Subject: pocket camera quadcopter

We make small lithium pouch cells and the USB leads that charge them. We have our own lines, a toolroom and benches for hand assembly. We now want a finished product around one of our cells: a foldable pocket camera quadcopter, flown from a phone, for people who take pictures of themselves on trips. We plan 100,000 a year. It is a cheap product, so cost matters at every piece.

Folded, it must fit a phone pocket: at most 130 x 65 x 16 mm, with nothing to take off first. The owner opens and folds it by hand, without tools. Ready to fly it must stay under 80 g. It carries nothing but its own camera. On a 3.7 V supply, full throttle should lift at least 1.3 times its weight. We have planned on 17 W in flight and six minutes in the air.

The phone shows live 720p video. The owner sets the view by hand anywhere from level to straight down. Indoors it must hold its place and height by itself. It flies in dry, calm air and lands on tables and smooth floors. If a rotor is blocked, the motors must stop by themselves. People will grab it carelessly, so a sideways push of 10 N at any motor must not break it. We want the upper side silver, like a phone.

The cell is fixed: 3.7 V, 0.5 Ah, 12.5 A, 15 g. The pouch is 70 x 20 x 8 mm, and a protection circuit adds 2 mm to its length. It swells by up to 0.4 mm in thickness and must not be squeezed, not even when the machine lands on its belly. Its leads end in a BT2.0 plug, good for 9 A, which also fits our charging lead. The owner must reach that plug without tools.

The designer's answer:

**1. Loads worked out from the brief**

I budget 72 g against the limit of 80 g. Each rotor then lifts 72 / 4 = 18 g in hover, and needs 1.3 x 18 = 23 g at full throttle. Three rough cases shape the structure: 10 N sideways at a motor, a landing on the belly, and a blocked rotor.

**2. Rotors too big for the pocket**

A rigid frame 65 mm wide has room for rotors of 32 mm at most. For a given lift, ideal power rises as the diameter falls. I choose rotors of 2 x (5.8 + 21.5) = 54.6 mm, and 32 mm ones would need 54.6 / 32 = 1.7 times their power. So the rotors sit on arms that swing out.

**3. Packing the motors beside the cell**

- Motors above or below the cell lose: 8 mm of cell and a 9.8 mm motor pod make 17.8 mm before any wall, against 16 mm.
- Beside the cell they fit. A spine 23.2 mm wide holds the cell, and a bay of 17.4 mm on each side takes the arms, 58 mm in all.
- The motor is 20 mm long with 4 mm of shaft, so it cannot stand upright when folded. Each pod tips outward until it lies in line with its arm. Arm, pod and hub then reach about 46.6 mm from the post. Two such lengths fit in the 98 mm between front and rear posts.
- With the pod lying down, the rotor's disc stands on edge. Blades that fold within the disc would stay across the bay, and 21.5 mm of blade does not fit into its 17.4 mm. Mine fold along the shaft instead, on level pins.

The thickness adds up from the belly: lid 1.5, cell 8.0, free space 1.1, deck 0.9, board 0.8, components 1.7, cover 1.0, which is 15.0 mm.

**4. Four cheap motors on a 9 A plug**

Brushless motors would need six power switches each. A brushed coreless motor needs one, so I buy 8 x 20 mm coreless motors and drive the rotors directly.

- Hover takes about 1.4 A a motor. At 0.78 mN m/A that is 1.1 mN m, against 1.3 rated.
- Full throttle takes about 2.1 A, or 1.6 mN m. That is above the rating, so it is for short climbs only.
- Speed rises from 20,550 to 24,900 rpm, so lift becomes 72 / 4 x (24.9 / 20.55)² = 26 g a rotor.
- Four motors and the radio then draw 4 x 2.1 + 0.35 = 8.8 A, just inside the plug's 9 A. The controller holds the throttle back on a fresh cell.
- A blocked motor would draw over 5 A. The controller reads the current and cuts all four within 0.1 s.
- The switches chop at 100 kHz, and a flyback diode on each motor lets the winding's current run on. In hover a switch is off for about 2.5 µs at a time. If the winding has at least 10 µH, which I assume, its current then falls by 2.9 V x 2.5 µs / 10 µH = 0.7 A and never runs out. So the cell supplies less current than the windings carry.

Each winding loses 1.4² x 0.5 = 1 W in hover, so every pod has twelve vents.

**5. Three hinges that stay where they are put**

*Arm root.* The arm turns on a hollow post, 4.1 mm at its foot. A screw from the belly ties the post's top to the cover, so the post is held at both ends. A spring finger moulded into the chassis clicks into an open and a folded notch. I estimate that it lets go at about 21 mN m; the rotor's reaction is 1.6.

*Pod.* The can leaves only 0.9 mm of pod wall, so no pin can pass through. Two 2.1 mm trunnions snap into the arm's cheeks. The hinge lies 1 mm inboard of the shaft, so thrust and landing both press the pod against the arm's hood. The detent needs to carry little more than the motor's weight, 4.8 g x 6.8 mm = 0.3 mN m. I estimate that it holds about 10.

*Blade.* Slits make the hub's ears springy. Rings on the blade spread each ear by 0.1 mm, so a folded blade stays put until spin opens it. A tail lying on the hub stops the blade 6° above level. At 24,900 rpm a blade of about 0.15 g, centred 15 mm from the shaft, pulls with 15 N. The tubular rivet carries it on two sections of 0.50 mm², at 15 MPa.

**6. A cell that is never squeezed**

The cell lies on the lid with 1.1 mm free above it, and foam holds it by its sides. The cell presses each 0.8 mm pad down to about 0.55 mm. I estimate that the two pads then hold it with about 1 N of friction, against its weight of 0.15 N. If a knock overcomes them, a rib under the deck stops the cell's rear end after 0.7 mm. It stands over the protection circuit and clear of the pouch. The pouch hardly swells at its sealed end, but half of its 0.4 mm bulges downward and lifts the circuit, so with the lid pressed home the circuit still has 0.7 - 0.1 - 0.2 = 0.4 mm. The front end has no rib, and a hard knock can tip it up 1.1 mm against the deck. The lid's side walls stand 0.1 mm below the spine's walls. A belly landing closes that gap and passes into the spine, and the cell still has 1.0 mm. A pointed object also bows the lid. The controller lands at 0.5 m/s at most, so 72 g bring 9 mJ. I estimate that this bows a 1 mm lid by 0.85 mm, while 0.6 mm of free space would leave a swollen cell only 0.1 mm. So the lid is 1.5 mm thick under the cell and bows by about 0.46 mm, and a swollen cell has 1.1 - 0.1 - 0.4 = 0.6 mm. Its circuit then meets the rib 0.46 - 0.4 = 0.06 mm too early, and the cell tips by that much at its free front end. Two tabs and a spring latch hold the lid. Behind the cell, the connector on its pigtail draws 15 mm out of the hatch to be parted for charging.

**7. Seeing and holding still**

The camera sits in a nose block that tilts through 90°. On each side an O-ring of 1 mm cord is squeezed into a 0.8 mm gap and gives the friction. With edges rounded by 0.6 mm or not at all, the half-tilted block would stand 17.6 mm tall and come within 0.3 mm of the table. So its lower front edge has a radius of 2.9 mm and its upper rear edge one of 2.5 mm. Two ribs under the cover meet the flat below the rear edge and stop the block at level. An inertial chip, a barometer and a downward optical-flow sensor hold place and height. The Wi-Fi board lies on the front of the deck; the flight board lies behind it and reaches on over the tail.

**8. Making 100,000 a year**

- At this volume every plastic piece is injection moulded, with 0.6° of draft on most walls along the pull.
- Chassis, cover, lid, camera shells, bezel, arms and wire covers are ABS. The cover and camera shells are sprayed silver.
- Pods, hubs and blades are PA6. The pod's nibs must bend over the motor's edge, and the hub's ears must spring.
- The button is clear PC, so the status light shows through it.
- The arms need three slides each and the pods four. That is the price of the vents and of hinges without loose pins.
- The front arms open to 41° and the rear ones to 48.5°, so all four arms differ. Equal angles would need only two hands.
- The boards are FR4, and the foam pads are die-cut.

**9. Leads that fold with the arms**

Motor leads leave under the pod's rim and run inside the arm above a screwed cover. They pass round the post through a window in the arm's root and enter the body through a notch. The camera ribbon keeps its slack for the tilt in a fold behind the nose.

**Bought parts**

Motors, cell with plug, socket with pigtail, camera module, flow sensor, tactile switch, eight rivets, two O-rings and twelve thread-forming screws.

**Assembly**

1. Press each motor into its pod, slide the pod into its arm, lay the leads and screw on the wire cover.
2. Set the arms on their posts.
3. Fit the button, flow sensor and flight board with its two screws, then the Wi-Fi board. Plug in the leads.
4. Close the camera and bezel between the shells, add the O-rings and drop the block into the nose.
5. Fit the top cover, with two screws at the front and four up through the posts.
6. Rivet the blades to the hubs and press the hubs on the shafts, like hands on each diagonal.
7. Stick in the cell pads, lay in cell and connector, and close the lid.

**Service**

Without tools the owner reaches only the cell and its plug. Six screws free the cover and then the arms. A broken blade means a new rotor, because the blades are riveted.

**Check against the brief**

- Folded size: met at every tilt of the camera, about 115 x 58 x 15.3 mm with the button when it is level, and at most 118 x 58 x 15.7 mm when it is half tilted, against 130 x 65 x 16 mm.
- Nothing to take off, folded by hand: met; an arm lets go at about 21 / 26.2 = 0.8 N at its motor.
- Mass: not shown yet; 72 g is my budget against 80 g. The bought parts take about 38 g, so moulded pieces, boards and leads must keep within 34 g, to be worked out from their volumes.
- Payload: met, its own camera only.
- Lift: 4 x 26 / 72 = 1.44 times the weight by calculation; to be tested.
- 17 W: missed by a little as calculated. If the cell had to supply all that the windings carry, 4 x 1.4 + 0.35 = 5.95 A would make 22 W. With the fast chopping the motors take 4 x (1.1 mN m x 2,152 rad/s + 1 W) = 13.5 W, the radio 1.3 W, the flight board 0.2 W, the diodes 0.6 W, switches and leads 0.7 W, and cell, plug and shunt 1.1 W. That is 17.4 W, to be measured. The motors' winding must come down from 0.5 to 0.45 ohm at the same torque per ampere, which saves 4 x 1.4² x 0.05 = 0.4 W.
- Six minutes: not assured. At 17.4 W the cell's 1.85 Wh would last 6.4 minutes, so it must give 94% of its rating. A cell gives less than its rated charge at so high a load; how much less is to be tested. As the cell is fixed, any shortfall must come out of the machine's weight or its motors' losses.
- View from level to straight down: met, 0 to 90°.
- Live 720p video: the camera gives 720p; the radio link is to be tested.
- Holding place and height, and flight in dry, calm air: to be tested.
- Stop on a blocked rotor: to be tested.
- 10 N at a motor: to be tested, and the weakest spot. The open arm's stop is centred only 2.9 mm from the post's axis, so it takes 10 x 26.2 / 2.9 = 90 N. I estimate 33 MPa in the end wall, where ABS yields at about 40, and the body's outline leaves no room for a longer lever. If a notch or weld line uses up that margin, the wall must be thicker or the chassis PC/ABS.
- Swelling: met, 1.0 mm for 0.4 mm with the lid pressed home; only soft foam presses on the cell's sides.
- No squeeze on belly landings: met on flat ground. On a pointed object at 0.5 m/s the lid bows by about 0.46 mm of the 0.6 mm that a swollen cell has left, by estimate; to be tested. A harder fall on a point could still dent the pouch, and a dented pouch can burn; this stays open until the lid is stiffened, say by a steel sheet. A hard knock can also throw the cell's front end against the deck; it needs a soft foam stop there, which isn't in the model yet, and is then to be tested.
- Plug reached without tools, and our charging lead: met, a BT2.0 that draws 15 mm out of the hatch.
- Smooth landing places: met at rest, at every tilt of the camera. Near 40° the nose block's lower front edge comes lowest, 1.2 mm above the table. I estimate the play at 0.1 mm along the post, 0.1 x 30 / 7 = 0.4 mm from the arm's tipping, 0.1 mm in the pod's hinge and 0.1 mm in the block's, 0.7 mm in all, which leaves 0.5 mm. How far the arms bend at touchdown must still be worked out; if it is more, the feet must grow. The belly clears the table by only 1.5 mm and the button by 1.2 mm, less the arms' and pods' share of that play, so rough ground is out.
- Silver upper side: met for the cover and the nose block; the arms and rotors that swing out are black or dark grey.
- Cost: not costed; piece prices, moulds and assembly time must be worked out before release.

design.py (build123d, millimetres) builds the pieces and their assembly, and ends with product, the parts list, where each made piece names the folder of its shop programs. Its other words: bodies: what moves as one, the first standing still; joins: how the copies of a body hold; joints: a tree, each at 0 in the pose drawn; holds_by: the pair that keeps a setting, or hand, or load; lifted: off the floor for this move; stops: copies that meet at the end of a range; followers: pushed along until they touch; cables: drawn only; order: each copy with the way it comes from, and how far; show: about six seconds of the product at work; set: formed after fitting; limbs: a latch, tab or flap that bends as part of its piece; yearly: how many are made in a year; spec: the ratings, loads, sizes and flows of such a product; turn: leaves its place by turning; drives: what moves each axis; tools: tool points with their payload; balances: it walks, flies, swims or balances. Part 1 of 2:

FILE: design.py
"""Foldable pocket camera quadcopter: a phone-sized body, four swinging arms, four tipping motor pods, eight folding blades."""

from functools import cache
from math import atan2, cos, degrees, radians, sin, sqrt, tan

from build123d import *


# The nose points to -y; left and right are as seen from ahead. Heights are above the feet.

# Moulding
DRAFT = 0.6  # degrees, on walls along the pull
SHUT_OFF = 4  # degrees, where the two halves of a mould meet on a slope
WALL = 1.0
PLAY = 0.15  # each side of a moulded piece that moves or drops in
GATE_POCKET = 0.5  # a gate on an edge that slides is sunk so deep

# Body
LENGTH, WIDTH, CORNER = 115, 58, 10.5
BELLY, LIP, TOP = 1.5, 3.5, 16.5
CEILING = TOP - WALL
EDGE_R = 0.6  # round the top
RIM_Z = 15.2  # lower edge of the cover along the side bays
SKIRT_X, SKIRT_BLEND = 23.7, 3.5
NOTCH_X, NOTCH_Y = 7.5, -45.63  # the nose block's notch in the cover
END_SCREW_X, END_SCREW_Z = 16.2, 8.7

# Chassis, all but its lip
FLOOR = BELLY + WALL
CELL_FLOOR = FLOOR + 0.5  # the lid is thicker under the cell
SKIRT_GAP, SIDE_WALL = 0.1, 1.2
SPINE_X = 11.6
SHOULDER_X = 17.9  # the wall beside each arm root
WAIST = [(SPINE_X, 35.5), (SHOULDER_X, 42), (SHOULDER_X, 54.4)]  # the wall from the spine to each end
WING = [(SPINE_X, 35.5), (14.5, 37), (35, 40)]  # the edge of the floor under each arm root
WING_FLOOR = 2.7
DECK_LOW, DECK_TOP, DECK_Y = 12.1, 13, 37.3
BAY_X, BAY_Y, BAY_MOUTH_X = 10.6, 36.5, 8.5
HATCH_FRONT, HATCH_REAR = -42, 43
NOSE_WALL_X, NOSE_WALL_Y = 8.1, -44.75
RIBBON_SLOT, RIBBON_SILL = 8, 7.7
LEAD_NOTCH, LEAD_NOTCH_Y, LEAD_SILL = 2.2, 46.5, 6.1
END_BOSS = (3, 4.2, 10.3)  # wide, deep, top
BOARD_VENT, BOARD_VENT_PITCH, BOARD_VENT_Y = 5, 8, 22

# Arm roots
ROOT_X, ROOT_Y = 24.7, 49
SWEEP_FRONT, SWEEP_REAR = 41, 48.5  # open, from square to the body
STOWED = 94  # folded, from square to the body
POST_D, POST_TOP, POST_DRAFT, POST_BORE, THRUST_D = 4.1, 10.1, 1, 1.9, 5.4
ROOT_BOSS_D, ARM_END_PLAY = 3.9, 0.1  # the cover's boss, screwed down on the post; the hub's play above and below
ARM_BORE_LOW, ARM_BORE_TOP = POST_D + 0.1, ROOT_BOSS_D + 0.1  # below and above the leads' window
DETENT_AT, DETENT_LIFT = 198, 0.3  # where the finger bears on the hub; the notches' depth
NOTCH_EASE = 30  # degrees; the folded notch is so much flatter on the flank that the tooth climbs, which would else wedge the finger
ARM_PRELOAD, POD_PRELOAD = 0.4, 0.35  # how far a tooth is drawn into its notch; the pivot's play takes 0.05 of it
TOOTH_R, TOOTH_HALF, TOOTH_L = 0.4, 0.85, 2.1
ARM_FINGER_BEND, POD_FINGER_BEND = 4.4, 5  # degrees, with the tooth out of its notch
FINGER_X, FINGER_T, FINGER_TIP_T = 20.3, 1.6, 1.1  # the face toward the hub; thick at the root and at the tip
FINGER_ROOT, FINGER_TIP, FINGER_TOP, FINGER_SLOT, FINGER_WINDOW_X = 40.2, 51.1, 5.9, 0.8, 22.3
STOP_RIB_T, STOP_RIB_TOP = 1.5, 8.5  # the folded arm's stop, and the finger's root
OPEN_STOP = (1.3, 4.5)  # the end wall butts on the open arm from here along it, as far out as the cover leaves room

# Arm: x along it from the root, y toward its inner side
ARM_HALF, ARM_LOW, ARM_TOP, ARM_EDGE_R, ARM_WALL = 3.7, 3.7, 9.8, 1.2, 1.25
COLLARS = [(6.6, 10.25), (6, 11.5)]  # diameter, top
FLARE_FROM, FLARE_TO = 11, 15.6
SCOOP_FROM, SCOOP_TO = 14, 19.6
HEAD_HALF, HEAD_TOP, HEAD_R = 6.3, 13.9, 3.8
POD_U, POD_V = 26.2, HEAD_HALF - ARM_HALF  # the motor's axis
HINGE_U, HINGE_Z, HINGE_PLAY = 25.2, 8.7, 0.05
CHEEK_R, CHEEK_HEEL, CHEEK_TOP = 3.4, 1.3, 11.8
CHEEK_IN = HEAD_HALF - ARM_WALL
HOOD_END = 24.1
SLOT_ROOT, SLOT_WIDE, SLOT_NARROW, SLOT_Z = 17.4, 2.1, 0.9, 6.2
POD_FINGER_T = 1.2  # under the wide part of the slot
FINGER_PAD = (19.2, 22.4, 0.35)  # on the outer finger: from, to, proud
CHANNEL_FROM, CHANNEL_TO = 3, 15.6  # the wire cover's length
HAUNCH, HAUNCH_END = 0.7, 20.4  # the walls are thicker at the fingers' roots
LEDGE = (24.25, 26.3, 4.6, 4.3)  # from, to, top, inner edge from the pod's axis
SNAP_CATCH, SNAP_MOUTH = 0.35, 0.25  # a trunnion spreads its cheek so far at the end of its ramp, and at the mouth
WINDOW = (3.3, -1.5, 5.9, 8.5)  # the leads' way round the post: end, back, sill, head
ARM_SCREW = (12, -0.4)
WIRE_COVER_T = 1

# Pod and motor
POD_D, POD_LOW, POD_TOP = 9.8, 4.7, 25.3
MOTOR_D, MOTOR_L, MOTOR_Z = 8, 20, 25.5
MOTOR_GRIP, GRIP_RIB_W, GRIP_FROM = 0.1, 0.7, 12  # three ribs grip the can, above the hinge
CAN_EDGE_R, NIB_W, NIB_REACH = 0.4, 1.4, 0.2  # two nibs hook over the can's edge
NIB_LEAD_IN, NIB_MOUTH = 30, 0.1  # the can spreads the nibs on a ramp: degrees from its axis, and how far outside it the ramp starts
SHAFT_D, SHAFT_L = 1, 4
VENT_W, VENT_H, VENT_ACROSS, VENT_PITCH, VENT_Z = 2.4, 2.6, 3.8, 5, 15
FOOT = [(3.2, 1.65), (3.8, 1.0)]  # root and tip: out from the axis, radius
TRUNNION_D, TRUNNION_OUT, TRUNNION_BOSS, TRUNNION_BEVEL = 2.1, 5.6, 1.7, 0.9
CAM_R, CAM_IN, CAM_OUT = 4, 4.15, 4.95  # the detent cam on each side
LEAD_SLOT = 4.2
POD_FOLD = 90

# Propeller: heights from the motor's face
HUB_BOSS_D, HUB_LOW, HUB_TOP, HUB_GRIP = 2.9, 0.7, 4.6, 0.05
BAR_LOW, HUB_HALF = 1.5, 2.6
PIN_X, PIN_Z, RIVET_D, EAR_HOLE, EYE_HOLE = 5.8, 2.2, 1, 1.1, 1.2
EAR_R, EAR_T = 1.2, 0.9
EAR_ROOT, EAR_SLIT, EAR_PRELOAD = 2.4, 0.7, 0.1  # a slit makes each ear a spring, which the blade spreads so far
FORK_HALF = HUB_HALF - EAR_T
KNUCKLE_HALF, KNUCKLE_RING_D = FORK_HALF - PLAY, 1.7  # the ears press on a ring round each end of the eye
TAIL_L, NECK_L = 2.4, 3.6
HEEL_L, HEEL_HALF = 1.75, 0.8
BLADE_T, BLADE_EDGE, CAMBER = 0.7, 0.36, 0.04
BLADE_ROWS = [(1.5, -3.3, 2.6, 0.2, 17), (4, -4.2, 4.4, 0, 16), (9, -4.8, 5.4, 0, 14), (15, -4.5, 5.2, 0, 12.5), (21.5, -3, 4, 0, 10.5)]  # out from the pin, trailing edge, leading edge, height, pitch angle
BLADE_RISE, BLADE_FOLD = 6, 84  # from level to the two stops
ROTOR_STOWED = 6  # the hub stands this far off the pod's hinge, so that the folded blades lie flat

# Nose block: from its tilt axis
TILT_Y, TILT_Z, TILT = -51.4, 9, 90
BLOCK_HALF, BLOCK_FRONT, BLOCK_BACK, BLOCK_LOW, BLOCK_HEEL_R, SHELL_WALL = 7.3, -6.05, 5.8, -6.65, 5.7, 1.2
BLOCK_TOP, BLOCK_CHIN_R, BLOCK_CREST_R = 6.8, 2.9, 2.5  # lower front and upper rear edge, rounded so that the tilted block stays within the folded height
LEVEL_STOP_X, LEVEL_STOP_W, LEVEL_STOP_LOW = 5.8, 2.6, 3.6  # the cover's ribs behind the block, one on each side of the ribbon
PIVOT_D, PIVOT_OUT = 3, 9.2
BEZEL_D, BEZEL_FLANGE, BEZEL_NECK, LENS_D = 7.2, 8.6, SHELL_WALL + 0.1, 2.5
MODULE, MODULE_FRONT, MODULE_BACK, BARREL_D = 6.5, 0.2, 2.4, 5
SHELL_PEG = (5.2, 3.4)
ORING_CORD = 1

# Cell, boards and what goes with them
CELL, CELL_HEAD = (20, 70, 8), (19, 2, 6)  # the pouch, and the protection circuit on its end
CELL_STOP = (12, WALL, 0.7)  # a rib under the deck, over the protection circuit: wide, thick, and so far above it
POWER_LEAD_D, POWER_LEAD_R, CELL_LEAD_X = 1.5, 4.5, -7.6  # AWG 22 in silicone, its bends, and where it leaves the cell
PLUG_W, PLUG_T, PLUG_L, PLUG_NOSE, PLUG_PITCH, SHROUD_WALL = 6.2, 3.4, 4, 4.5, 2, 0.5  # BT2.0
SHROUD_L, SHROUD_PLAY = 7.5, 0.05
CONTACT_D, CONTACT_L, CONTACT_GRIP = 1, 3.5, 0.02  # sprung pins in sleeves: their grip holds the halves together
PLUG_AT = (CELL_LEAD_X + POWER_LEAD_R + PLUG_L, (CELL[1] + CELL_HEAD[1]) / 2 + POWER_LEAD_R, FLOOR + WALL + PLUG_W / 2)  # where the two halves meet
PIGTAIL_HOLES, PIGTAIL_HOLE_D = [(7.2, 39.2), (4.6, 39.2)], 1.2  # plus, minus
BOARD_T, BOARD_TOP = 0.8, DECK_TOP + 0.8
FLIGHT_X, FLIGHT_FRONT, FLIGHT_REAR, EAR_X, EAR_FRONT = 9.8, -1, 54.8, 13.8, 50.2
FLOW_NOTCH, FLOW_NOTCH_DEPTH = 6, 1.8  # the flow sensor's lead comes up through the board's rear edge
FLIGHT_SCREW, FLIGHT_PEGS = (11.5, 52.6), [(-7.6, 19), (7.6, 23)]
WIFI_X, WIFI_FRONT, WIFI_REAR = 8, -41, -6
WIFI_PEGS = [(-6.2, -8), (6.2, -21.8)]
PEG_D, PEG_HOLE, BOARD_HOLE, BOSS_D = 1.2, 1.5, 1.7, 3.1
BAROMETER = (5.5, 28.5)
SOCKETS = {"front left": (-7, 2.4), "front right": (7, 2.4), "rear left": (-6.4, 43.4), "rear right": (6.4, 43.4),
           "harness": (0, 2.4), "flow": (5.5, 49.2), "wifi": (0, -9.4), "ribbon": (0, -38.4), "aerial": (-6.2, -31)}
SOCKET_MOUTH, SOCKET_PITCH, SOCKET_Z = 2.6, 1.2, BOARD_TOP + 0.9
BUTTON_AT, BUTTON_D, BUTTON_FLANGE, BUTTON_GUIDE_TOP = (-5.6, 48.8), 4.4, 6, 5.3
BUTTON_PROUD, BUTTON_FREE, SWITCH_TRAVEL = 0.3, 0.35, 0.25  # the free stroke takes up the tolerances of boss, button and switch
SWITCH_W, SWITCH_H, SWITCH_BODY_H, SWITCH_PLUNGER_D = 6, 4.3, 3.5, 3.5
FLOW_AT, FLOW, FLOW_H, FLOW_LENS_D = (4.5, 49.4), 7.5, 3.6, 4
LATCH_HALF, LATCH_ROOT, LATCH_TOP, LATCH_T, LATCH_BARB = 4.5, -37.3, 9.5, 0.9, 1
NAIL_NOTCH = (5, 2.6)
LID_SIDE_Y, LID_SIDE_TOP, LID_SEAT = 32, 5.4, 0.1  # the lid's side walls, and the gap to the spine's walls, on which they bear
LID_TAB_X, LID_TAB_W, LID_TAB_L = 8.2, 3.5, 1.5
LID_VENT, LID_VENT_PITCH, LID_VENT_Y = (12, 1.2), 2.4, 39.4  # under the plug, clear of the pouch
CELL_PAD, CELL_PAD_Z = (4, 24, 0.8), 7.7  # one on each side of the cell, which is free to swell upward
BAROMETER_PAD, PAD_CORNER = (5, 5, 1), 1

# Thread-forming screws: diameter, length, head, pilot
SCREW_D, SCREW_L, SCREW_HEAD, SCREW_PILOT = 1.4, 4, 2.3, 1.1
SCREW_CLEAR = 1.6
ROOT_SCREW_D, ROOT_SCREW_L, ROOT_SCREW_HEAD, ROOT_PILOT = 1.7, 12, 3.1, 1.4

CORNERS = {"front left": (-1, -1, -52, (-1, -2)), "front right": (1, -1, -123, (-1, 6)),
           "rear left": (-1, 1, -130, (0, -2)), "rear right": (1, 1, -54, (-6, 4))}

ON_BASE = (Align.CENTER, Align.CENTER, Align.MIN)
HANGING = (Align.CENTER, Align.CENTER, Align.MAX)
SLOPE = tan(radians(DRAFT))


def hand(corner):
    """+1 on the diagonal whose rotors turn clockwise, -1 on the other."""
    side, end = CORNERS[corner][:2]
    return -side * end


def sweep_of(corner):
    return SWEEP_FRONT if CORNERS[corner][1] < 0 else SWEEP_REAR


def root_at(corner, angle):
    """The frame at an arm's post, turned from square to the body toward the middle of the side."""
    side, end = CORNERS[corner][:2]
    return Location((side * ROOT_X, end * ROOT_Y, 0), (0, 0, degrees(atan2(-end * sin(radians(angle)), side * cos(radians(angle))))))


def arm_at(corner):
    return root_at(corner, -sweep_of(corner))


def pod_at(corner):
    return arm_at(corner) * Pos(POD_U, hand(corner) * POD_V)


def hub_at(corner):
    return Pos(pod_at(corner).position) * Pos(0, 0, MOTOR_Z) * Rot(0, 0, CORNERS[corner][2])


def pin_at(corner, which):
    return hub_at(corner) * Rot(0, 0, 180 * which) * Pos(PIN_X, 0, PIN_Z)


def blade_at(corner, which):
    return pin_at(corner, which) * Rot(0, -CORNERS[corner][3][which], 0)


def end_screw_planes():
    """On the front skirt at its two screws, z pointing out."""
    y = LENGTH / 2 - (END_SCREW_Z - LIP) * SLOPE
    return [Plane((side * END_SCREW_X, -y, END_SCREW_Z), x_dir=(1, 0, 0), z_dir=(0, -1, 0)) for side in (-1, 1)]


def roots(z):
    return [(side * ROOT_X, end * ROOT_Y, z) for side, end, *_ in CORNERS.values()]


def detent_tooth():
    """Tooth and notch of every detent: flanks of 45 degrees, the tip on the origin and pointing to -x."""
    apex = -TOOTH_R * (sqrt(2) - 1)
    with BuildSketch() as tooth:
        Polygon((apex, 0), (apex + TOOTH_HALF, -TOOTH_HALF), (TOOTH_L, -TOOTH_HALF), (TOOTH_L, TOOTH_HALF), (apex + TOOTH_HALF, TOOTH_HALF), align=None)
        fillet(tooth.vertices().sort_by(Axis.X)[0], TOOTH_R)
    return tooth.sketch


def root_notch_at(angle):
    """A notch of an arm's hub, turned so that it lies square to the finger that drops into it."""
    return Rot(0, 0, angle) * Pos(ARM_HALF - DETENT_LIFT, 0) * Rot(0, 0, 180 - DETENT_AT)


def body_outline(inset=0.0):
    with BuildSketch() as outline:
        RectangleRounded(WIDTH - 2 * inset, LENGTH - 2 * inset, CORNER - inset)
    return outline.sketch


def four_ways(points):
    """A closed outline from its part in the first quadrant, listed with y rising."""
    right = [(x, -y) for x, y in reversed(points)] + points
    return right + [(-x, -y) for x, y in right]


# ---------------------------------------------------------------- top cover

@cache
def cover_hollow():
    """What the cover leaves free: the room inside its skirts and the two open sides."""
    with BuildPart() as hollow:
        with BuildSketch(Plane.XY.offset(LIP)):
            add(body_outline(WALL))
        extrude(amount=CEILING - LIP, taper=DRAFT)
        with BuildSketch(Plane.XZ) as side:
            Polygon((SKIRT_X, LIP), (WIDTH, LIP), (WIDTH, RIM_Z), (SKIRT_X + (RIM_Z - LIP) * tan(radians(3)), RIM_Z), align=None)
            fillet(side.vertices().group_by(Axis.Y)[-1].sort_by(Axis.X)[0], SKIRT_BLEND)
            mirror(about=Plane.YZ)
        extrude(amount=LENGTH, both=True)
    return hollow.part


@cache
def make_top_cover():
    with BuildPart() as cover:
        with BuildSketch(Plane.XY.offset(LIP)):
            add(body_outline())
        extrude(amount=TOP - LIP, taper=DRAFT)
        fillet(cover.edges().group_by(Axis.Z)[-1], EDGE_R)
        add(cover_hollow(), mode=Mode.SUBTRACT)
        add(cover_notch(), mode=Mode.SUBTRACT)
        with BuildSketch(Plane.XY.offset(CEILING)):  # tabs that keep the nose block's trunnions down
            with Locations(*[(side * (NOSE_WALL_X + SIDE_WALL / 2), TILT_Y) for side in (-1, 1)]):
                Rectangle(WALL + 0.05, PIVOT_D - 0.1)
        extrude(amount=-(CEILING - TILT_Z - PIVOT_D / 2 - 0.1), taper=DRAFT)
        with BuildSketch(Plane.XY.offset(CEILING)):  # ribs that stop the nose block at level; the chassis' nose wall backs them
            with Locations((-LEVEL_STOP_X, NOTCH_Y), (LEVEL_STOP_X, NOTCH_Y)):
                Rectangle(LEVEL_STOP_W, NOSE_WALL_Y - NOTCH_Y + 0.05, align=(Align.CENTER, Align.MIN))
        extrude(amount=-(CEILING - TILT_Z - LEVEL_STOP_LOW), taper=DRAFT)
        with BuildSketch(Plane.XY.offset(CEILING)):  # ribs that keep the boards on their pegs
            with Locations(*FLIGHT_PEGS, *WIFI_PEGS):
                SlotOverall(2.8, WALL, rotation=90)
        extrude(amount=-(CEILING - BOARD_TOP - 0.1))
        with Locations(*roots(CEILING)):  # a boss ties the top of each arm's post to the cover, and its rib keeps the arm down
            Cone(ROOT_BOSS_D / 2, ROOT_BOSS_D / 2 + (CEILING - POST_TOP) * SLOPE, CEILING - POST_TOP, align=HANGING)
        with BuildSketch(Plane.XY.offset(CEILING)):
            with Locations(*roots(0)):
                SlotOverall(COLLARS[0][0], WALL + 0.1, rotation=90)
        extrude(amount=-(CEILING - COLLARS[-1][1] - ARM_END_PLAY), taper=DRAFT)
        chamfer(cover.edges().filter_by(GeomType.CIRCLE).filter_by_position(Axis.Z, POST_TOP - 0.01, POST_TOP + 0.01), 0.3)
        with Locations(*roots(CEILING)):
            Cone(ROOT_PILOT / 2, ROOT_PILOT / 2 - (CEILING - POST_TOP) * SLOPE, CEILING - POST_TOP, align=HANGING, mode=Mode.SUBTRACT)
        with Locations(*end_screw_planes()):
            CounterSinkHole(SCREW_CLEAR / 2, SCREW_HEAD / 2 + 0.15, depth=2, counter_sink_angle=90)
    return cover.part


def cover_notch():
    with BuildPart() as notch:
        with BuildSketch(Plane.XY.offset(LIP)):
            with Locations((0, NOTCH_Y - (TOP - LIP) * SLOPE)):
                Rectangle(2 * NOTCH_X - 0.1, 20, align=(Align.CENTER, Align.MAX))
        extrude(amount=TOP - LIP, taper=-DRAFT)
    return notch.part


# ---------------------------------------------------------------- chassis

def waist_outline():
    """The walls from above. Behind each skirt they run on round the corners, and butt on the open arms with their whole thickness."""
    ends = []
    for corner in ("front right", "rear right"):
        stop = [(arm_at(corner) * Pos(u, -hand(corner) * ARM_HALF)).position for u in OPEN_STOP]
        ends.append(WAIST + [(p.X, abs(p.Y)) for p in stop] + [(stop[-1].X, LENGTH)])
    right = [(x, -y) for x, y in reversed(ends[0])] + ends[1]
    with BuildSketch() as outline:
        Polygon(*right, *[(-x, y) for x, y in reversed(right)], align=None)
        add(body_outline(WALL + SKIRT_GAP), mode=Mode.INTERSECT)
    return outline.sketch


def floor_outline():
    with BuildSketch() as outline:
        Polygon(*four_ways(WING + [(WING[-1][0], LENGTH)]), align=None)
        add(body_outline(), mode=Mode.INTERSECT)
        fillet([v for v in outline.vertices() if abs(v.X) > WIDTH / 2 - 0.01 and abs(v.Y) < WING[-1][1]], 3)
    return outline.sketch


@cache
def corner_fittings():
    """What stands round the front right post, as (finger and stop rib, their window in the floor)."""
    back, tooth_at = FINGER_X - FINGER_T, root_at("front right", 0) * root_notch_at(DETENT_AT) * Pos(-ARM_PRELOAD, 0)
    with BuildPart() as window:
        with BuildSketch(Plane.XY.offset(BELLY)):
            with Locations((back - FINGER_SLOT + 0.1, -FINGER_ROOT)):
                RectangleRounded(FINGER_WINDOW_X - back + FINGER_SLOT - 0.1, FINGER_TIP + FINGER_SLOT - FINGER_ROOT, 0.5, align=(Align.MIN, Align.MAX))
        extrude(amount=ARM_LOW - BELLY)
    with BuildPart() as fittings:
        with BuildSketch(Plane.XY.offset(BELLY)) as finger:  # tapered, so that it bends evenly
            flare = [(back - 0.4, 0.5 - FINGER_ROOT), (back - 0.4, -FINGER_ROOT), (back, -FINGER_ROOT - 0.8)]
            Polygon(*flare, (FINGER_X - FINGER_TIP_T, -FINGER_TIP), (FINGER_X, -FINGER_TIP), (FINGER_X, 0.5 - FINGER_ROOT), align=None)
            fillet(finger.vertices().sort_by_distance((*flare[-1], BELLY))[0], 2)
        extrude(amount=FINGER_TOP - BELLY, taper=DRAFT)
        with BuildSketch(Plane.XY.offset(BELLY)):
            with Locations(tooth_at):
                add(detent_tooth())
        extrude(amount=FINGER_TOP - BELLY, taper=DRAFT)
        with BuildSketch(Plane(tooth_at * Plane.XZ.location)):  # a lead-in, on which the hub pushes the tooth aside as it is set on its post
            lead_in = ARM_PRELOAD + DETENT_LIFT
            Polygon((0, FINGER_TOP - 1.3 * lead_in), (lead_in, FINGER_TOP), (0, FINGER_TOP), align=None)
        extrude(amount=TOOTH_HALF, both=True, mode=Mode.SUBTRACT)
        with BuildSketch(Plane.XY.offset(WING_FLOOR)):
            with Locations((WING[1][0] + 0.1, -FINGER_ROOT)):
                Rectangle(2 * ARM_HALF, STOP_RIB_T, align=Align.MIN)
            with Locations(root_at("front right", STOWED)):
                add(arm_plan(), mode=Mode.SUBTRACT)
        extrude(amount=STOP_RIB_TOP - WING_FLOOR, taper=DRAFT)
    return fittings.part, window.part


def at_all_corners(shape):
    right = [shape, shape.mirror(Plane.XZ)]
    return right + [half.mirror(Plane.YZ) for half in right]


def spine_profile():
    """The block that holds the battery bay, seen from the side."""
    foot = DECK_Y + (DECK_TOP - FLOOR) * tan(radians(SHUT_OFF))
    with BuildSketch(Plane.YZ) as profile:
        Polygon((-foot, FLOOR), (foot, FLOOR), (DECK_Y, DECK_TOP), (-DECK_Y, DECK_TOP), align=None)
    return profile.sketch


@cache
def battery_bay():
    with BuildPart() as bay:
        with BuildSketch(Plane.XY.offset(FLOOR)):
            Rectangle(2 * BAY_X, 2 * BAY_Y)
            Rectangle(2 * BAY_MOUTH_X, 2 * BAY_Y + 8)
        extrude(amount=DECK_LOW - FLOOR, taper=DRAFT)
        extrude(spine_profile(), amount=WIDTH, both=True, mode=Mode.INTERSECT)
    return bay.part


@cache
def lid_notch():
    """The foot of the spine's walls gives way to the lid's side walls."""
    with BuildPart() as notch:
        with BuildSketch(Plane.XY.offset(BELLY)):
            Rectangle(2 * SPINE_X + 2, 2 * (LID_SIDE_Y + PLAY))
        extrude(amount=LID_SIDE_TOP + LID_SEAT - BELLY, taper=DRAFT)
    return notch.part


@cache
def chassis_room():
    """The inside, open to the top: a compartment at each end and the trough over the deck."""
    with BuildPart() as room:
        with BuildSketch(Plane.XY.offset(FLOOR)):
            Polygon(*four_ways(WAIST[:2] + [(SHOULDER_X, LENGTH / 2 - WALL - SKIRT_GAP)]), align=None)
            offset(amount=-SIDE_WALL, kind=Kind.INTERSECTION)
            with Locations((0, NOSE_WALL_Y + SIDE_WALL)):
                Rectangle(2 * (NOSE_WALL_X + SIDE_WALL), 20, align=(Align.CENTER, Align.MAX), mode=Mode.SUBTRACT)
        extrude(amount=CEILING - FLOOR, taper=-DRAFT)
        extrude(spine_profile(), amount=WIDTH, both=True, mode=Mode.SUBTRACT)
    return room.part


def root_screw_holes():
    """Up through each post, countersunk in the belly."""
    rim, neck = ROOT_SCREW_HEAD / 2 + 0.15, POST_BORE / 2 + (POST_TOP - BELLY) * tan(radians(POST_DRAFT))
    with BuildPart() as hole:
        with BuildSketch(Plane.XZ):
            Polygon((0, BELLY), (rim, BELLY), (neck, BELLY + rim - neck), (POST_BORE / 2, POST_TOP), (0, POST_TOP), align=None)
        revolve(axis=Axis.Z)
    return [Pos(at) * hole.part for at in roots(0)]


@cache
def make_chassis():
    fittings, window = corner_fittings()
    with BuildPart() as chassis:
        with BuildSketch(Plane.XY.offset(BELLY)):
            add(floor_outline())
            with Locations((0, NOSE_WALL_Y)):  # the lip rounds into the nose bay too
                Rectangle(2 * NOTCH_X, 20, align=(Align.CENTER, Align.MAX), mode=Mode.SUBTRACT)
        extrude(amount=LIP - BELLY)
        fillet(chassis.edges().group_by(Axis.Z)[0], FLOOR - BELLY)
        with BuildSketch(Plane.XY.offset(LIP)):
            add(waist_outline())
        extrude(amount=CEILING - LIP, taper=DRAFT)
        with BuildSketch(Plane.XY.offset(LIP)):  # the wings are cored out to an even wall, but not at the finger's root, nor between post and stop
            add(floor_outline())
            offset(amount=-SIDE_WALL, kind=Kind.INTERSECTION)
            add(waist_outline(), mode=Mode.SUBTRACT)
            Rectangle(WIDTH, 2 * FINGER_ROOT, mode=Mode.SUBTRACT)
            Rectangle(WIDTH, 2 * (ROOT_Y - 1), mode=Mode.INTERSECT)
        extrude(amount=WING_FLOOR - LIP, mode=Mode.SUBTRACT)
        add(chassis_room(), mode=Mode.SUBTRACT)
        add(battery_bay(), mode=Mode.SUBTRACT)
        add(lid_notch(), mode=Mode.SUBTRACT)
        with BuildSketch(Plane.XY.offset(DECK_LOW)):  # the cell's stop, clear of the pouch
            with Locations((0, CELL[1] / 2 + 0.4)):
                Rectangle(*CELL_STOP[:2])
        extrude(amount=-(DECK_LOW - CELL_FLOOR - (CELL[2] + CELL_HEAD[2]) / 2 - CELL_STOP[2]), taper=DRAFT)
        with BuildSketch(Plane.XY.offset(BELLY)):  # hatch with its nail notch, button hole, flow sensor's window
            with Locations((0, HATCH_FRONT)):
                RectangleRounded(2 * BAY_X, HATCH_REAR - HATCH_FRONT, 0.6, align=(Align.CENTER, Align.MIN))
                RectangleRounded(*NAIL_NOTCH, 0.8)
            with Locations(BUTTON_AT):
                Circle(BUTTON_D / 2 + PLAY)
            with Locations(FLOW_AT):
                Circle(FLOW_LENS_D / 2 + 0.3)
        extrude(amount=FLOOR - BELLY, mode=Mode.SUBTRACT)

        # Nose bay: open below, with a slot for each trunnion and one for the ribbon
        with BuildSketch(Plane.XY.offset(LIP)):
            with Locations((0, NOSE_WALL_Y)):
                Rectangle(2 * (NOSE_WALL_X - (TILT_Z - LIP) * SLOPE), 20, align=(Align.CENTER, Align.MAX))
        extrude(amount=CEILING - LIP, taper=-DRAFT, mode=Mode.SUBTRACT)
        seat = PIVOT_D / 2 + 0.1
        with BuildSketch(Plane.YZ):
            with BuildLine():
                mouth = seat + (CEILING - TILT_Z) * SLOPE
                Polyline((TILT_Y + seat, TILT_Z), (TILT_Y + mouth, CEILING), (TILT_Y - mouth, CEILING), (TILT_Y - seat, TILT_Z))
                ThreePointArc((TILT_Y - seat, TILT_Z), (TILT_Y, TILT_Z - seat), (TILT_Y + seat, TILT_Z))
            make_face()
        extrude(amount=PIVOT_OUT + 1, both=True, mode=Mode.SUBTRACT)
        with BuildSketch(Plane.XY.offset(RIBBON_SILL)):
            with Locations((0, NOSE_WALL_Y)):
                Rectangle(RIBBON_SLOT, 4)
        extrude(amount=CEILING - RIBBON_SILL, taper=-DRAFT, mode=Mode.SUBTRACT)

        # Arm roots: post on a thrust ring, detent finger, stop rib, notch for the motor leads
        with Locations(*roots(WING_FLOOR)):
            Cylinder(THRUST_D / 2, ARM_LOW - ARM_END_PLAY - WING_FLOOR, align=ON_BASE)
        with Locations(*roots(ARM_LOW - ARM_END_PLAY)):
            height = POST_TOP - ARM_LOW + ARM_END_PLAY
            Cone(POST_D / 2, POST_D / 2 - height * tan(radians(POST_DRAFT)), height, align=ON_BASE)
        chamfer(chassis.edges().filter_by(GeomType.CIRCLE).filter_by_position(Axis.Z, POST_TOP - 0.01, POST_TOP + 0.01), 0.3)
        add(root_screw_holes(), mode=Mode.SUBTRACT)
        add(at_all_corners(window), mode=Mode.SUBTRACT)
        add(at_all_corners(fittings))
        with BuildSketch(Plane.XY.offset(LEAD_SILL)):
            with GridLocations(2 * SHOULDER_X - SIDE_WALL, 2 * LEAD_NOTCH_Y, 2, 2):
                Rectangle(2 * SIDE_WALL, LEAD_NOTCH)
        extrude(amount=CEILING - LEAD_SILL, taper=-DRAFT, mode=Mode.SUBTRACT)

        with BuildSketch(Plane.XY.offset(BOARD_TOP)):  # vents from the boards into the side bays
            with GridLocations(2 * SPINE_X - SIDE_WALL, 2 * BOARD_VENT_Y, 2, 2):
                with GridLocations(0, BOARD_VENT_PITCH, 1, 3):
                    Rectangle(2 * SIDE_WALL, BOARD_VENT)
        extrude(amount=CEILING - BOARD_TOP, taper=-DRAFT, mode=Mode.SUBTRACT)

        # Bosses for the cover's front screws
        wall_y = LENGTH / 2 - WALL - SKIRT_GAP - SIDE_WALL / 2
        with BuildSketch(Plane.XY.offset(FLOOR)):
            with Locations(*[(side * END_SCREW_X, END_BOSS[1] / 2 - wall_y) for side in (-1, 1)]):
                Rectangle(*END_BOSS[:2])
        extrude(amount=END_BOSS[2] - FLOOR, taper=DRAFT)
        with Locations(*end_screw_planes()):
            Cylinder(SCREW_PILOT / 2, SCREW_L + 0.8, align=HANGING, mode=Mode.SUBTRACT)

        # Seats of the boards, the button and the flow sensor
        board_screws = [(side * FLIGHT_SCREW[0], FLIGHT_SCREW[1]) for side in (-1, 1)]
        with BuildSketch(Plane.XY.offset(FLOOR)):
            with Locations(*board_screws):
                Circle(BOSS_D / 2 + 0.1)
                Rectangle(WALL + 0.2, wall_y - FLIGHT_SCREW[1], align=(Align.CENTER, Align.MIN))
        extrude(amount=DECK_TOP - FLOOR, taper=DRAFT)
        with Locations(*[(x, y, DECK_TOP) for x, y in board_screws]):
            Cylinder(SCREW_PILOT / 2, SCREW_L + 0.4, align=HANGING, mode=Mode.SUBTRACT)
        with Locations(*[(x, y, DECK_TOP) for x, y in FLIGHT_PEGS + WIFI_PEGS]):
            Cone(PEG_D / 2, PEG_D / 2 - 0.05, BOARD_T, align=ON_BASE)
        with BuildSketch(Plane.XY.offset(FLOOR)):
            with Locations(BUTTON_AT):
                Circle(BUTTON_FLANGE / 2 + PLAY + WALL)
                Circle(BUTTON_FLANGE / 2 + PLAY, mode=Mode.SUBTRACT)
        extrude(amount=BUTTON_GUIDE_TOP - FLOOR)
        with BuildSketch(Plane.XY.offset(FLOOR)):
            with Locations(FLOW_AT):
                with PolarLocations(FLOW / 2 + PLAY + WALL / 2, 4):
                    Rectangle(WALL, 3)
        extrude(amount=1.4)
    return chassis.part


def latch_hollow(wall=0.0):
    """The room inside the lid's hairpin spring, seen from the side; with a wall, the spring's outside."""
    low, high, lean = HATCH_FRONT + PLAY + LATCH_T - wall, LATCH_ROOT - LATCH_T + wall, 0.25
    bend = LATCH_TOP - LATCH_T + wall - ((high - low) / 2 - lean)
    with BuildSketch(Plane.YZ) as profile:
        with BuildLine():
            Polyline((low + lean, bend), (low, BELLY), (high, BELLY), (high - lean, bend))
            ThreePointArc((high - lean, bend), ((low + high) / 2, LATCH_TOP - LATCH_T + wall), (low + lean, bend))
        make_face()
    return profile.sketch


@cache
def make_battery_lid():  # a channel, closed under the cell
    front, rear = HATCH_FRONT + PLAY, HATCH_REAR - PLAY
    with BuildPart() as lid:
        extrude(latch_hollow(LATCH_T), amount=LATCH_HALF, both=True)
        with BuildSketch(Plane.YZ):  # the barb, with its lead-in above
            Polygon((front + 0.5, FLOOR + 0.1), (front + 0.5, FLOOR + 3.4), (HATCH_FRONT - LATCH_BARB, FLOOR + 0.5), (HATCH_FRONT - LATCH_BARB, FLOOR + 0.1), align=None)
        extrude(amount=LATCH_HALF, both=True)
        extrude(latch_hollow(), amount=LATCH_HALF, both=True, mode=Mode.SUBTRACT)
        with BuildSketch(Plane.XY.offset(BELLY)):
            Rectangle(2 * LATCH_HALF - 0.1, 2 * LENGTH)
        extrude(amount=LATCH_TOP, taper=DRAFT, mode=Mode.INTERSECT)
        with BuildSketch(Plane.XY.offset(BELLY)):
            with Locations((0, (front + rear) / 2)):
                RectangleRounded(2 * (BAY_X - PLAY), rear - front, 0.5)
            Rectangle(2 * SPINE_X, 2 * LID_SIDE_Y)
            with Locations((0, LATCH_ROOT - LATCH_T)):
                Rectangle(2 * LATCH_HALF + 2, 8, align=(Align.CENTER, Align.MAX), mode=Mode.SUBTRACT)
            with Locations((0, LID_VENT_Y)):
                with GridLocations(0, LID_VENT_PITCH, 1, 2):
                    SlotOverall(*LID_VENT, mode=Mode.SUBTRACT)
        extrude(amount=FLOOR - BELLY)
        with BuildSketch(Plane.XY.offset(FLOOR)):  # side walls
            with GridLocations(SPINE_X + BAY_X, 0, 2, 1):
                Rectangle(SPINE_X - BAY_X, 2 * LID_SIDE_Y)
        extrude(amount=LID_SIDE_TOP - FLOOR, taper=DRAFT)
        sides = lid.edges().filter_by(Axis.Y).group_by(Axis.Z)[0].sort_by(Axis.X)
        fillet([sides[0], sides[-1]], FLOOR - BELLY - 0.1)
        with BuildSketch(Plane.XY.offset(FLOOR)):  # thicker under the cell, so that a pointed object bows it less
            Rectangle(SPINE_X + BAY_X, 2 * LID_SIDE_Y - 1)
            Rectangle(2 * (BAY_X - PLAY), CELL[1] + CELL_HEAD[1])
        extrude(amount=CELL_FLOOR - FLOOR)
        with BuildSketch(Plane.XY.offset(FLOOR)):  # tabs that hook over the floor
            with Locations((-LID_TAB_X, rear), (LID_TAB_X, rear)):
                RectangleRounded(LID_TAB_W, 2 * (LID_TAB_L + PLAY), 0.4)
        extrude(amount=WALL)
    return lid.part


@cache
def make_power_button():  # clear, so that it also carries the status light out
    face, top = BELLY - BUTTON_PROUD, DECK_TOP - SWITCH_H - BUTTON_FREE
    with BuildPart() as button:
        with BuildSketch(Plane.XZ):
            Polygon((0, face), (BUTTON_D / 2 - 0.2, face), (BUTTON_D / 2, face + 0.2), (BUTTON_D / 2, FLOOR), (BUTTON_FLANGE / 2, FLOOR),
                    (BUTTON_FLANGE / 2, FLOOR + WALL), (BUTTON_D / 2, FLOOR + WALL), (BUTTON_D / 2 - 0.06, top), (BUTTON_D / 2 - 1.1, top),
                    (BUTTON_D / 2 - 1.17, face + 1.3), (0, face + 1.3), align=None)
        revolve(axis=Axis.Z)
        with Locations((BUTTON_FLANGE / 2 - GATE_POCKET, 0)):  # a flat on the flange takes the gate's scar
            Box(WALL, BUTTON_FLANGE, TOP, align=(Align.MIN, Align.CENTER, Align.MIN), mode=Mode.SUBTRACT)
    return button.part


# ---------------------------------------------------------------- nose block

def shell_half(height):
    """A half of the nose block as a plain cup, from the seam to the given height, as (outside, room)."""
    up = 1 if height > 0 else -1
    solids = []
    for inset in (0, SHELL_WALL):
        with BuildPart() as cup:
            with BuildSketch():
                with Locations((0, BLOCK_FRONT + inset)):
                    Rectangle(2 * (BLOCK_HALF - inset), BLOCK_BACK - BLOCK_FRONT - 2 * inset, align=(Align.CENTER, Align.MIN))
            extrude(amount=height - up * inset, taper=DRAFT)
            far = cup.edges().filter_by(Axis.X).group_by(Axis.Z)[-1 if up > 0 else 0].sort_by(Axis.Y)
            fillet(far[-1], (BLOCK_CREST_R if up > 0 else BLOCK_HEEL_R) - inset)
            if up > 0:
                front_r = 0 if inset else EDGE_R
            else:
                front_r = WALL if inset else BLOCK_CHIN_R  # tighter inside, to clear the bezel's flange
            if front_r:
                fillet(cup.edges().filter_by(Axis.X).group_by(Axis.Z)[-1 if up > 0 else 0].sort_by(Axis.Y)[0], front_r)
        solids.append(cup.part)
    return solids


def camera_shell(height):
    up = 1 if height > 0 else -1
    outside, room = shell_half(height)
    with BuildPart() as fittings:  # cradles for the camera module and corner bosses
        with BuildSketch():
            with Locations((-MODULE / 2 + WALL, MODULE_BACK + 0.1), (MODULE / 2 - WALL, MODULE_BACK + 0.1)):
                Rectangle(SHELL_WALL, 4, align=(Align.CENTER, Align.MIN))
            with Locations((-SHELL_PEG[0], SHELL_PEG[1]), (SHELL_PEG[0], SHELL_PEG[1])):
                Circle(PEG_D / 2 + 0.1 + WALL)
                Rectangle(1.6, 3, align=(Align.CENTER, Align.MIN))
        extrude(amount=height, taper=-DRAFT)
        with BuildSketch(Plane.XY.offset(up * (MODULE / 2 + 0.1))):
            with Locations((-MODULE / 2 + WALL, MODULE_FRONT - 0.3), (MODULE / 2 - WALL, MODULE_FRONT - 0.3)):
                Rectangle(SHELL_WALL, 3, align=(Align.CENTER, Align.MIN))
        extrude(amount=up * 3, taper=-DRAFT)
        add(outside, mode=Mode.INTERSECT)
    with BuildPart() as shell:
        add(outside)
        Cylinder(PIVOT_D / 2, 2 * PIVOT_OUT, rotation=(0, 90, 0))  # half trunnions
        split(bisect_by=Plane.XY, keep=Keep.TOP if up > 0 else Keep.BOTTOM)
        add(room, mode=Mode.SUBTRACT)
        add(fittings.part)
        with Locations((0, BLOCK_FRONT)):
            Cylinder(BEZEL_D / 2 + 0.05, 2 * SHELL_WALL + 0.4, rotation=(90, 0, 0), mode=Mode.SUBTRACT)
        with Locations((0, BLOCK_BACK)):  # the ribbon's way out
            Box(MODULE + 0.5, 2 * (BLOCK_BACK - MODULE_BACK), 0.8, mode=Mode.SUBTRACT)
        with Locations((-SHELL_PEG[0], SHELL_PEG[1]), (SHELL_PEG[0], SHELL_PEG[1])):
            if up > 0:
                Cone(PEG_D / 2 + 0.1, PEG_D / 2, height - SHELL_WALL, align=ON_BASE, mode=Mode.SUBTRACT)
            else:
                Cone(PEG_D / 2, PEG_D / 2 - 0.1, 1.6, align=ON_BASE)
    return shell.part


@cache
def make_camera_upper_shell():
    return camera_shell(BLOCK_TOP)


@cache
def make_camera_lower_shell():
    return camera_shell(BLOCK_LOW)


@cache
def make_lens_bezel():  # z = 0 is the nose block's face, z points out
    with BuildPart() as bezel:
        with BuildSketch(Plane.XZ) as section:
            Polygon((LENS_D / 2 + 0.05, 0.05), (LENS_D / 2 + 0.05, -WALL), (BARREL_D / 2 + 0.1, -WALL), (BARREL_D / 2 + 0.1, -BEZEL_NECK - WALL), (BEZEL_FLANGE / 2, -BEZEL_NECK - WALL),
                    (BEZEL_FLANGE / 2, -BEZEL_NECK), (BEZEL_D / 2, -BEZEL_NECK), (BEZEL_D / 2, 0.05), align=None)
            fillet(section.vertices().group_by(Axis.Y)[-1].sort_by(Axis.X)[-1], 0.2)
        revolve(axis=Axis.Z)
    return bezel.part


# ---------------------------------------------------------------- arms

def arm_plan(inset=0.0):
    """The arm from above: a straight outer side, and an inner one that flares out to the head."""
    half, inner, shift, far = ARM_HALF - inset, POD_V + HEAD_HALF - inset, 0.45 * inset, POD_U + HEAD_HALF
    start = CHANNEL_FROM + inset - ARM_WALL if inset else 0
    with BuildSketch() as plan:
        with BuildLine():
            Polyline((start, -half), (far, -half), (far, inner), (FLARE_TO + shift, inner), (FLARE_FROM + shift, half), (start, half))
            if inset:
                Line((start, half), (start, -half))
            else:
                ThreePointArc((0, half), (-half, 0), (0, -half))
        make_face()
        fillet(plan.vertices().filter_by_position(Axis.X, FLARE_FROM - 0.1, FLARE_FROM + 1), 5 + inset)
        fillet(plan.vertices().filter_by_position(Axis.X, FLARE_TO - 0.1, FLARE_TO + 1), 3 - inset)
    return plan.sketch


def scoop_profile(inset=0.0):
    """All that lies above the beam and the hollow ramp up to the head, seen from the side."""
    low, high = (SCOOP_FROM + 0.2 * inset, ARM_TOP - inset), (SCOOP_TO + 1.2 * inset, HEAD_TOP - 0.5 * inset)
    with BuildSketch(Plane.XZ) as profile:
        with BuildLine():
            TangentArc(low, high, tangent=(1, 0))
            Polyline(high, (high[0] + 1, TOP + 1), (-2 * ARM_HALF, TOP + 1), (-2 * ARM_HALF, low[1]), low)
        make_face()
    return profile.sketch


def cheek_end_profile():
    """All that lies beyond the rounded ends of the cheeks, seen from the side."""
    far, high = POD_U + 2 * HEAD_HALF, HEAD_TOP + 1.6
    with BuildSketch(Plane.XZ) as profile:
        with BuildLine():
            Polyline((HINGE_U + CHEEK_R, HINGE_Z), (HINGE_U + CHEEK_R - 0.3, SLOT_Z - 0.9), (HINGE_U + CHEEK_HEEL, ARM_LOW), (far, ARM_LOW), (far, high),
                     (HOOD_END - CHEEK_R, high), (HOOD_END - 0.5, CHEEK_TOP), (HINGE_U + 0.3, CHEEK_TOP))
            RadiusArc((HINGE_U + 0.3, CHEEK_TOP), (HINGE_U + CHEEK_R, HINGE_Z), CHEEK_R - 0.2)
        make_face()
    return profile.sketch


def slot_profile():
    """The slot that frees the spring finger under each cheek, and the trunnion's hole."""
    waist = HINGE_U - 1.5
    with BuildSketch(Plane.XZ) as profile:
        with BuildLine():
            low, high = (SLOT_ROOT, ARM_LOW + POD_FINGER_T), (SLOT_ROOT, ARM_LOW + POD_FINGER_T + SLOT_WIDE)
            Polyline(low, (HAUNCH_END, low[1]), (waist, SLOT_Z - SLOT_NARROW / 2), (POD_U + 4, SLOT_Z - SLOT_NARROW / 2),
                     (POD_U + 4, SLOT_Z + SLOT_NARROW / 2), (waist, SLOT_Z + SLOT_NARROW / 2), (HAUNCH_END, high[1]), high)
            ThreePointArc(high, (SLOT_ROOT - SLOT_WIDE / 2, low[1] + SLOT_WIDE / 2), low)
        make_face()
        with Locations((HINGE_U, HINGE_Z)):
            Circle(TRUNNION_D / 2 + HINGE_PLAY)
    return profile.sketch


@cache
def trunnion_ramps():
    """A groove inside each cheek, from its tip to the hole. The pod slides in along them, square to thrust and landing loads, and clicks behind their ends."""
    with BuildPart() as ramps:
        for u, spread, play in ((HINGE_U, SNAP_CATCH, HINGE_PLAY / 2), (HINGE_U + TRUNNION_D / 2, SNAP_CATCH, HINGE_PLAY), (HINGE_U + CHEEK_R + 0.1, SNAP_MOUTH, PLAY)):
            with BuildSketch(Plane.YZ.offset(u)):
                with Locations((POD_V, HINGE_Z)):
                    Rectangle(2 * (TRUNNION_OUT - spread), TRUNNION_D + 2 * play)
        loft(ruled=True)
    return ramps.part


def hood_end_plane():
    return Plane((HOOD_END, 0, ARM_LOW), x_dir=(0, 1, 0), z_dir=(cos(radians(SHUT_OFF)), 0, sin(radians(SHUT_OFF))))


@cache
def arm_skin():
    with BuildPart() as skin:
        with BuildSketch(Plane.XY.offset(ARM_LOW)):
            add(arm_plan())
        extrude(amount=HEAD_TOP - ARM_LOW + 0.1, taper=DRAFT)
        with BuildSketch(Plane.YZ) as barrel:
            with Locations((POD_V, 0)):
                Rectangle(2 * HEAD_HALF + 0.1, HEAD_TOP, align=(Align.CENTER, Align.MIN))
            fillet(barrel.vertices().group_by(Axis.Y)[-1], HEAD_R)
        extrude(amount=2 * POD_U, both=True, mode=Mode.INTERSECT)
        extrude(scoop_profile(), amount=2 * HEAD_HALF, both=True, mode=Mode.SUBTRACT)
        saddle = [f for f in skin.faces() if f.center().X < SCOOP_TO and f.center().Z > ARM_TOP - 0.01 and abs(f.normal_at().Y) < 0.001 and f.normal_at().Z > 0.3]
        fillet([e for f in saddle for e in f.edges() if not all(e in g.edges() for g in saddle)], ARM_EDGE_R)
        extrude(cheek_end_profile(), amount=2 * HEAD_HALF, both=True, mode=Mode.SUBTRACT)
        for d, top in COLLARS:
            with Locations((0, 0, ARM_TOP - 1)):
                Cylinder(d / 2, top - ARM_TOP + 1, align=ON_BASE)
            fillet(skin.edges().filter_by(GeomType.CIRCLE).filter_by_position(Axis.Z, top - 0.01, top + 0.01).filter_by_position(Axis.X, -ARM_HALF, ARM_HALF), (top - ARM_TOP) / 4 + 0.1)
    return skin.part


@cache
def arm_room():
    """The wire channel, open below, and the vault in which the pod's base swings. Its shoulders stop the lying pod."""
    with BuildPart() as room:
        with BuildSketch(Plane.XY.offset(ARM_LOW)):
            add(arm_plan(ARM_WALL))
        extrude(amount=HEAD_TOP - ARM_LOW)
        draft(room.faces().sort_by(Axis.Z)[1:-1], Plane.XY.offset(ARM_LOW), DRAFT)
        with BuildSketch(Plane.YZ):
            with Locations((POD_V, 0)):
                Rectangle(2 * HEAD_HALF, HINGE_Z + TRUNNION_BOSS + 0.02, align=(Align.CENTER, Align.MIN))
            with Locations((POD_V, HINGE_Z - (POD_U - HINGE_U))):
                Circle(POD_D / 2 + PLAY)
        extrude(amount=2 * POD_U, both=True, mode=Mode.INTERSECT)
        extrude(scoop_profile(WALL), amount=2 * HEAD_HALF, both=True, mode=Mode.SUBTRACT)
        split(bisect_by=hood_end_plane(), keep=Keep.BOTTOM)
        with BuildSketch(Plane.XY.offset(ARM_LOW)):
            for side in (-1, 1):
                with Locations((CHANNEL_TO + PLAY, POD_V + side * (CHEEK_IN - HAUNCH + 1))):
                    RectangleRounded(HAUNCH_END + 0.4 - CHANNEL_TO, 2, 0.5, align=(Align.MIN, Align.CENTER))
        extrude(amount=HEAD_TOP, taper=-DRAFT, mode=Mode.SUBTRACT)
    return room.part


@cache
def arm_side_cores():
    """Slots and trunnion holes from either side; from the inner side also the leads' window round the post."""
    reach, inside = 3 * HEAD_HALF, CHEEK_IN - HAUNCH - 0.1
    outer = extrude(slot_profile().moved(Pos(0, POD_V - inside)), amount=reach, dir=(0, -1, 0), mode=Mode.PRIVATE)
    inner = extrude(slot_profile().moved(Pos(0, POD_V + inside)), amount=reach, dir=(0, 1, 0), mode=Mode.PRIVATE)
    with BuildPart() as window:
        end, back, sill, head = WINDOW
        with BuildSketch(Plane((0, back, 0), x_dir=(0, 0, 1), z_dir=(0, 1, 0))):
            with Locations((sill + 0.1, end - 0.1)):
                Rectangle(head - sill - 0.2, 2 * ARM_HALF + 1, align=(Align.MIN, Align.MAX))
        extrude(amount=reach, taper=-DRAFT)
    return outer, inner, window.part

@cache
def plain_arm():
    """An arm before the notches of its root detent."""
    ledge_from, ledge_to, ledge_top, ledge_in = LEDGE
    with BuildPart() as fork:  # between the cheeks, open to the top
        with BuildSketch(Plane.XY.offset(ARM_LOW)):
            with Locations((POD_U, POD_V)):
                Rectangle(2 * HEAD_HALF, 2 * CHEEK_IN)
        extrude(amount=HEAD_TOP, taper=-DRAFT)
        split(bisect_by=hood_end_plane(), keep=Keep.TOP)
        with Locations((POD_U, POD_V, HINGE_Z)):  # the hood wraps the upright pod, and is its stop
            Cylinder(POD_D / 2 + 0.03, HEAD_TOP, align=ON_BASE)
    with BuildPart() as arm:
        add(arm_skin())
        add(arm_room(), mode=Mode.SUBTRACT)
        add(fork.part, mode=Mode.SUBTRACT)
        add(trunnion_ramps(), mode=Mode.SUBTRACT)
        pad_from, pad_to, proud = FINGER_PAD
        with BuildSketch(Plane.XY.offset(ARM_LOW)):
            with Locations((pad_from, -ARM_HALF)):
                RectangleRounded(pad_to - pad_from, 2 * proud, 0.2, align=(Align.MIN, Align.CENTER))
        extrude(amount=POD_FINGER_T + SLOT_WIDE / 2)
        for side in (-1, 1):  # a ledge with a tooth on each spring finger
            with BuildSketch(Plane.XZ.offset(-POD_V - side * (ledge_in + CHEEK_IN + 0.2) / 2)):
                with Locations((HINGE_U, HINGE_Z - CAM_R + DETENT_LIFT + POD_PRELOAD)):
                    add(detent_tooth(), rotation=-90)
                with Locations((HINGE_U, ARM_LOW)):
                    Rectangle(TOOTH_L, TOOTH_L, align=(Align.CENTER, Align.MIN), mode=Mode.INTERSECT)
                with Locations((ledge_from, ARM_LOW)):
                    Rectangle(ledge_to - ledge_from, ledge_top - ARM_LOW, align=Align.MIN)
            extrude(amount=(CHEEK_IN + 0.2 - ledge_in) / 2, both=True)
        with BuildSketch(Plane.XY.offset(ARM_LOW + WIRE_COVER_T)):  # the wire cover's boss
            with Locations(ARM_SCREW):
                Circle(BOSS_D / 2 - 0.1)
                Rectangle(WALL, ARM_HALF - ARM_WALL / 2 + ARM_SCREW[1], align=(Align.CENTER, Align.MAX))
        extrude(amount=ARM_TOP - WALL / 2 - ARM_LOW - WIRE_COVER_T, taper=-DRAFT)
        with Locations((*ARM_SCREW, ARM_LOW)):
            Cylinder(SCREW_PILOT / 2, ARM_TOP - WALL - ARM_LOW, align=ON_BASE, mode=Mode.SUBTRACT)
        Cylinder(ARM_BORE_TOP / 2, TOP, align=ON_BASE, mode=Mode.SUBTRACT)
        Cylinder(ARM_BORE_LOW / 2, WINDOW[3] - 0.2, align=ON_BASE, mode=Mode.SUBTRACT)
        add(list(arm_side_cores()), mode=Mode.SUBTRACT)
    return arm.part


@cache
def arm_for(sweep):
    folded_notch = root_notch_at(DETENT_AT - STOWED)
    eased_flank = folded_notch * Pos(TOOTH_R, 0) * Rot(0, 0, NOTCH_EASE) * Pos(-TOOTH_R, 0)
    with BuildPart() as arm:
        add(plain_arm())
        with BuildSketch(Plane.XY.offset(ARM_LOW)):  # the finger's tooth drops in here, open and folded
            with Locations(root_notch_at(DETENT_AT + sweep), folded_notch, eased_flank):
                add(detent_tooth())
        extrude(amount=ARM_TOP - ARM_LOW, taper=-DRAFT, mode=Mode.SUBTRACT)
    return arm.part


def mirrored(shape):
    with BuildPart() as other_hand:
        add(shape)
        mirror(about=Plane.XZ, mode=Mode.REPLACE)
    return other_hand.part


def make_front_right_arm():
    return arm_for(SWEEP_FRONT)


def make_front_left_arm():
    return mirrored(arm_for(SWEEP_FRONT))


def make_rear_left_arm():
    return arm_for(SWEEP_REAR)


def make_rear_right_arm():
    return mirrored(arm_for(SWEEP_REAR))


@cache
def make_wire_cover_a():
    with BuildPart() as cover:
        with BuildSketch(Plane.XY.offset(ARM_LOW)):
            add(arm_plan(ARM_WALL + PLAY))
            Rectangle(2 * CHANNEL_TO, 4 * HEAD_HALF, mode=Mode.INTERSECT)
        extrude(amount=WIRE_COVER_T)
        with Locations(Plane((*ARM_SCREW, ARM_LOW), z_dir=(0, 0, -1))):
            CounterSinkHole(SCREW_CLEAR / 2, SCREW_HEAD / 2 + 0.15, depth=2, counter_sink_angle=90)
    return cover.part


def make_wire_cover_b():
    return mirrored(make_wire_cover_a())


# ---------------------------------------------------------------- pods and propellers

def cam_profile():
    """The pad round each trunnion: a quarter cam with a notch for upright and one for lying."""
    hinge = (HINGE_U - POD_U, HINGE_Z)
    with BuildSketch(Plane.XZ) as profile:
        with Locations(hinge):
            Circle(CAM_R)
            with Locations((-TRUNNION_BOSS, TRUNNION_BOSS)):
                Rectangle(2 * CAM_R, 2 * CAM_R, align=(Align.MIN, Align.MAX), mode=Mode.INTERSECT)
            fillet(profile.vertices().group_by(Axis.Y)[-1].sort_by(Axis.X)[0], TRUNNION_BOSS - 0.1)
            with PolarLocations(CAM_R - DETENT_LIFT, 2, -POD_FOLD, 2 * POD_FOLD):
                add(detent_tooth(), mode=Mode.SUBTRACT)
    return profile.sketch


def vent_profile():
    with BuildSketch(Plane.YZ) as profile:
        with Locations((0, VENT_Z)):
            with GridLocations(VENT_ACROSS, VENT_PITCH, 2, 3):
                RectangleRounded(VENT_W, VENT_H, 0.35)
    return profile.sketch


def lead_slot_outline():
    """The leads leave the pod's base toward the arm."""
    with BuildSketch(Plane.XY.offset(POD_LOW)) as outline:
        Polygon((1, -LEAD_SLOT / 2), (1, LEAD_SLOT / 2), (-2 * POD_D, LEAD_SLOT / 2 + 0.4), (-2 * POD_D, -LEAD_SLOT / 2 - 0.4), align=None)
    return outline.sketch


@cache
def motor_seat():
    """The can's bore, with its draft and a lead-in. It only guides the can; three ribs grip it, and lead it in at their tops."""
    bore, seat, lead_in, crest = MOTOR_D / 2, MOTOR_Z - MOTOR_L, POD_TOP - 0.6, (MOTOR_D - MOTOR_GRIP) / 2
    with BuildPart() as rib:
        with BuildSketch(Plane.XZ):
            Polygon((bore + 0.2, GRIP_FROM - 1.5), (POD_D / 2, GRIP_FROM - 1.5), (POD_D / 2, lead_in), (bore + 0.2, lead_in), (crest, lead_in - 1.5), (crest, GRIP_FROM), align=None)
        extrude(amount=GRIP_RIB_W / 2, both=True)
    with BuildPart() as seat_room:
        with BuildSketch(Plane.XZ):
            Polygon((0, seat), (bore, seat), (bore + (lead_in - seat) * SLOPE, lead_in), (bore + 0.3, POD_TOP), (0, POD_TOP), align=None)
        revolve(axis=Axis.Z)
        with PolarLocations(0, 3):
            add(rib.part, mode=Mode.SUBTRACT)
        with BuildSketch(Plane.YZ):  # a flat under each nib, so that the nib strips off the core
            Polygon((bore + 0.01, seat), (POD_D, seat), (POD_D, POD_TOP), (bore + 0.06, POD_TOP), align=None)
            mirror(about=Plane.YZ)
        extrude(amount=POD_D, both=True, mode=Mode.SUBTRACT)
    return seat_room.part
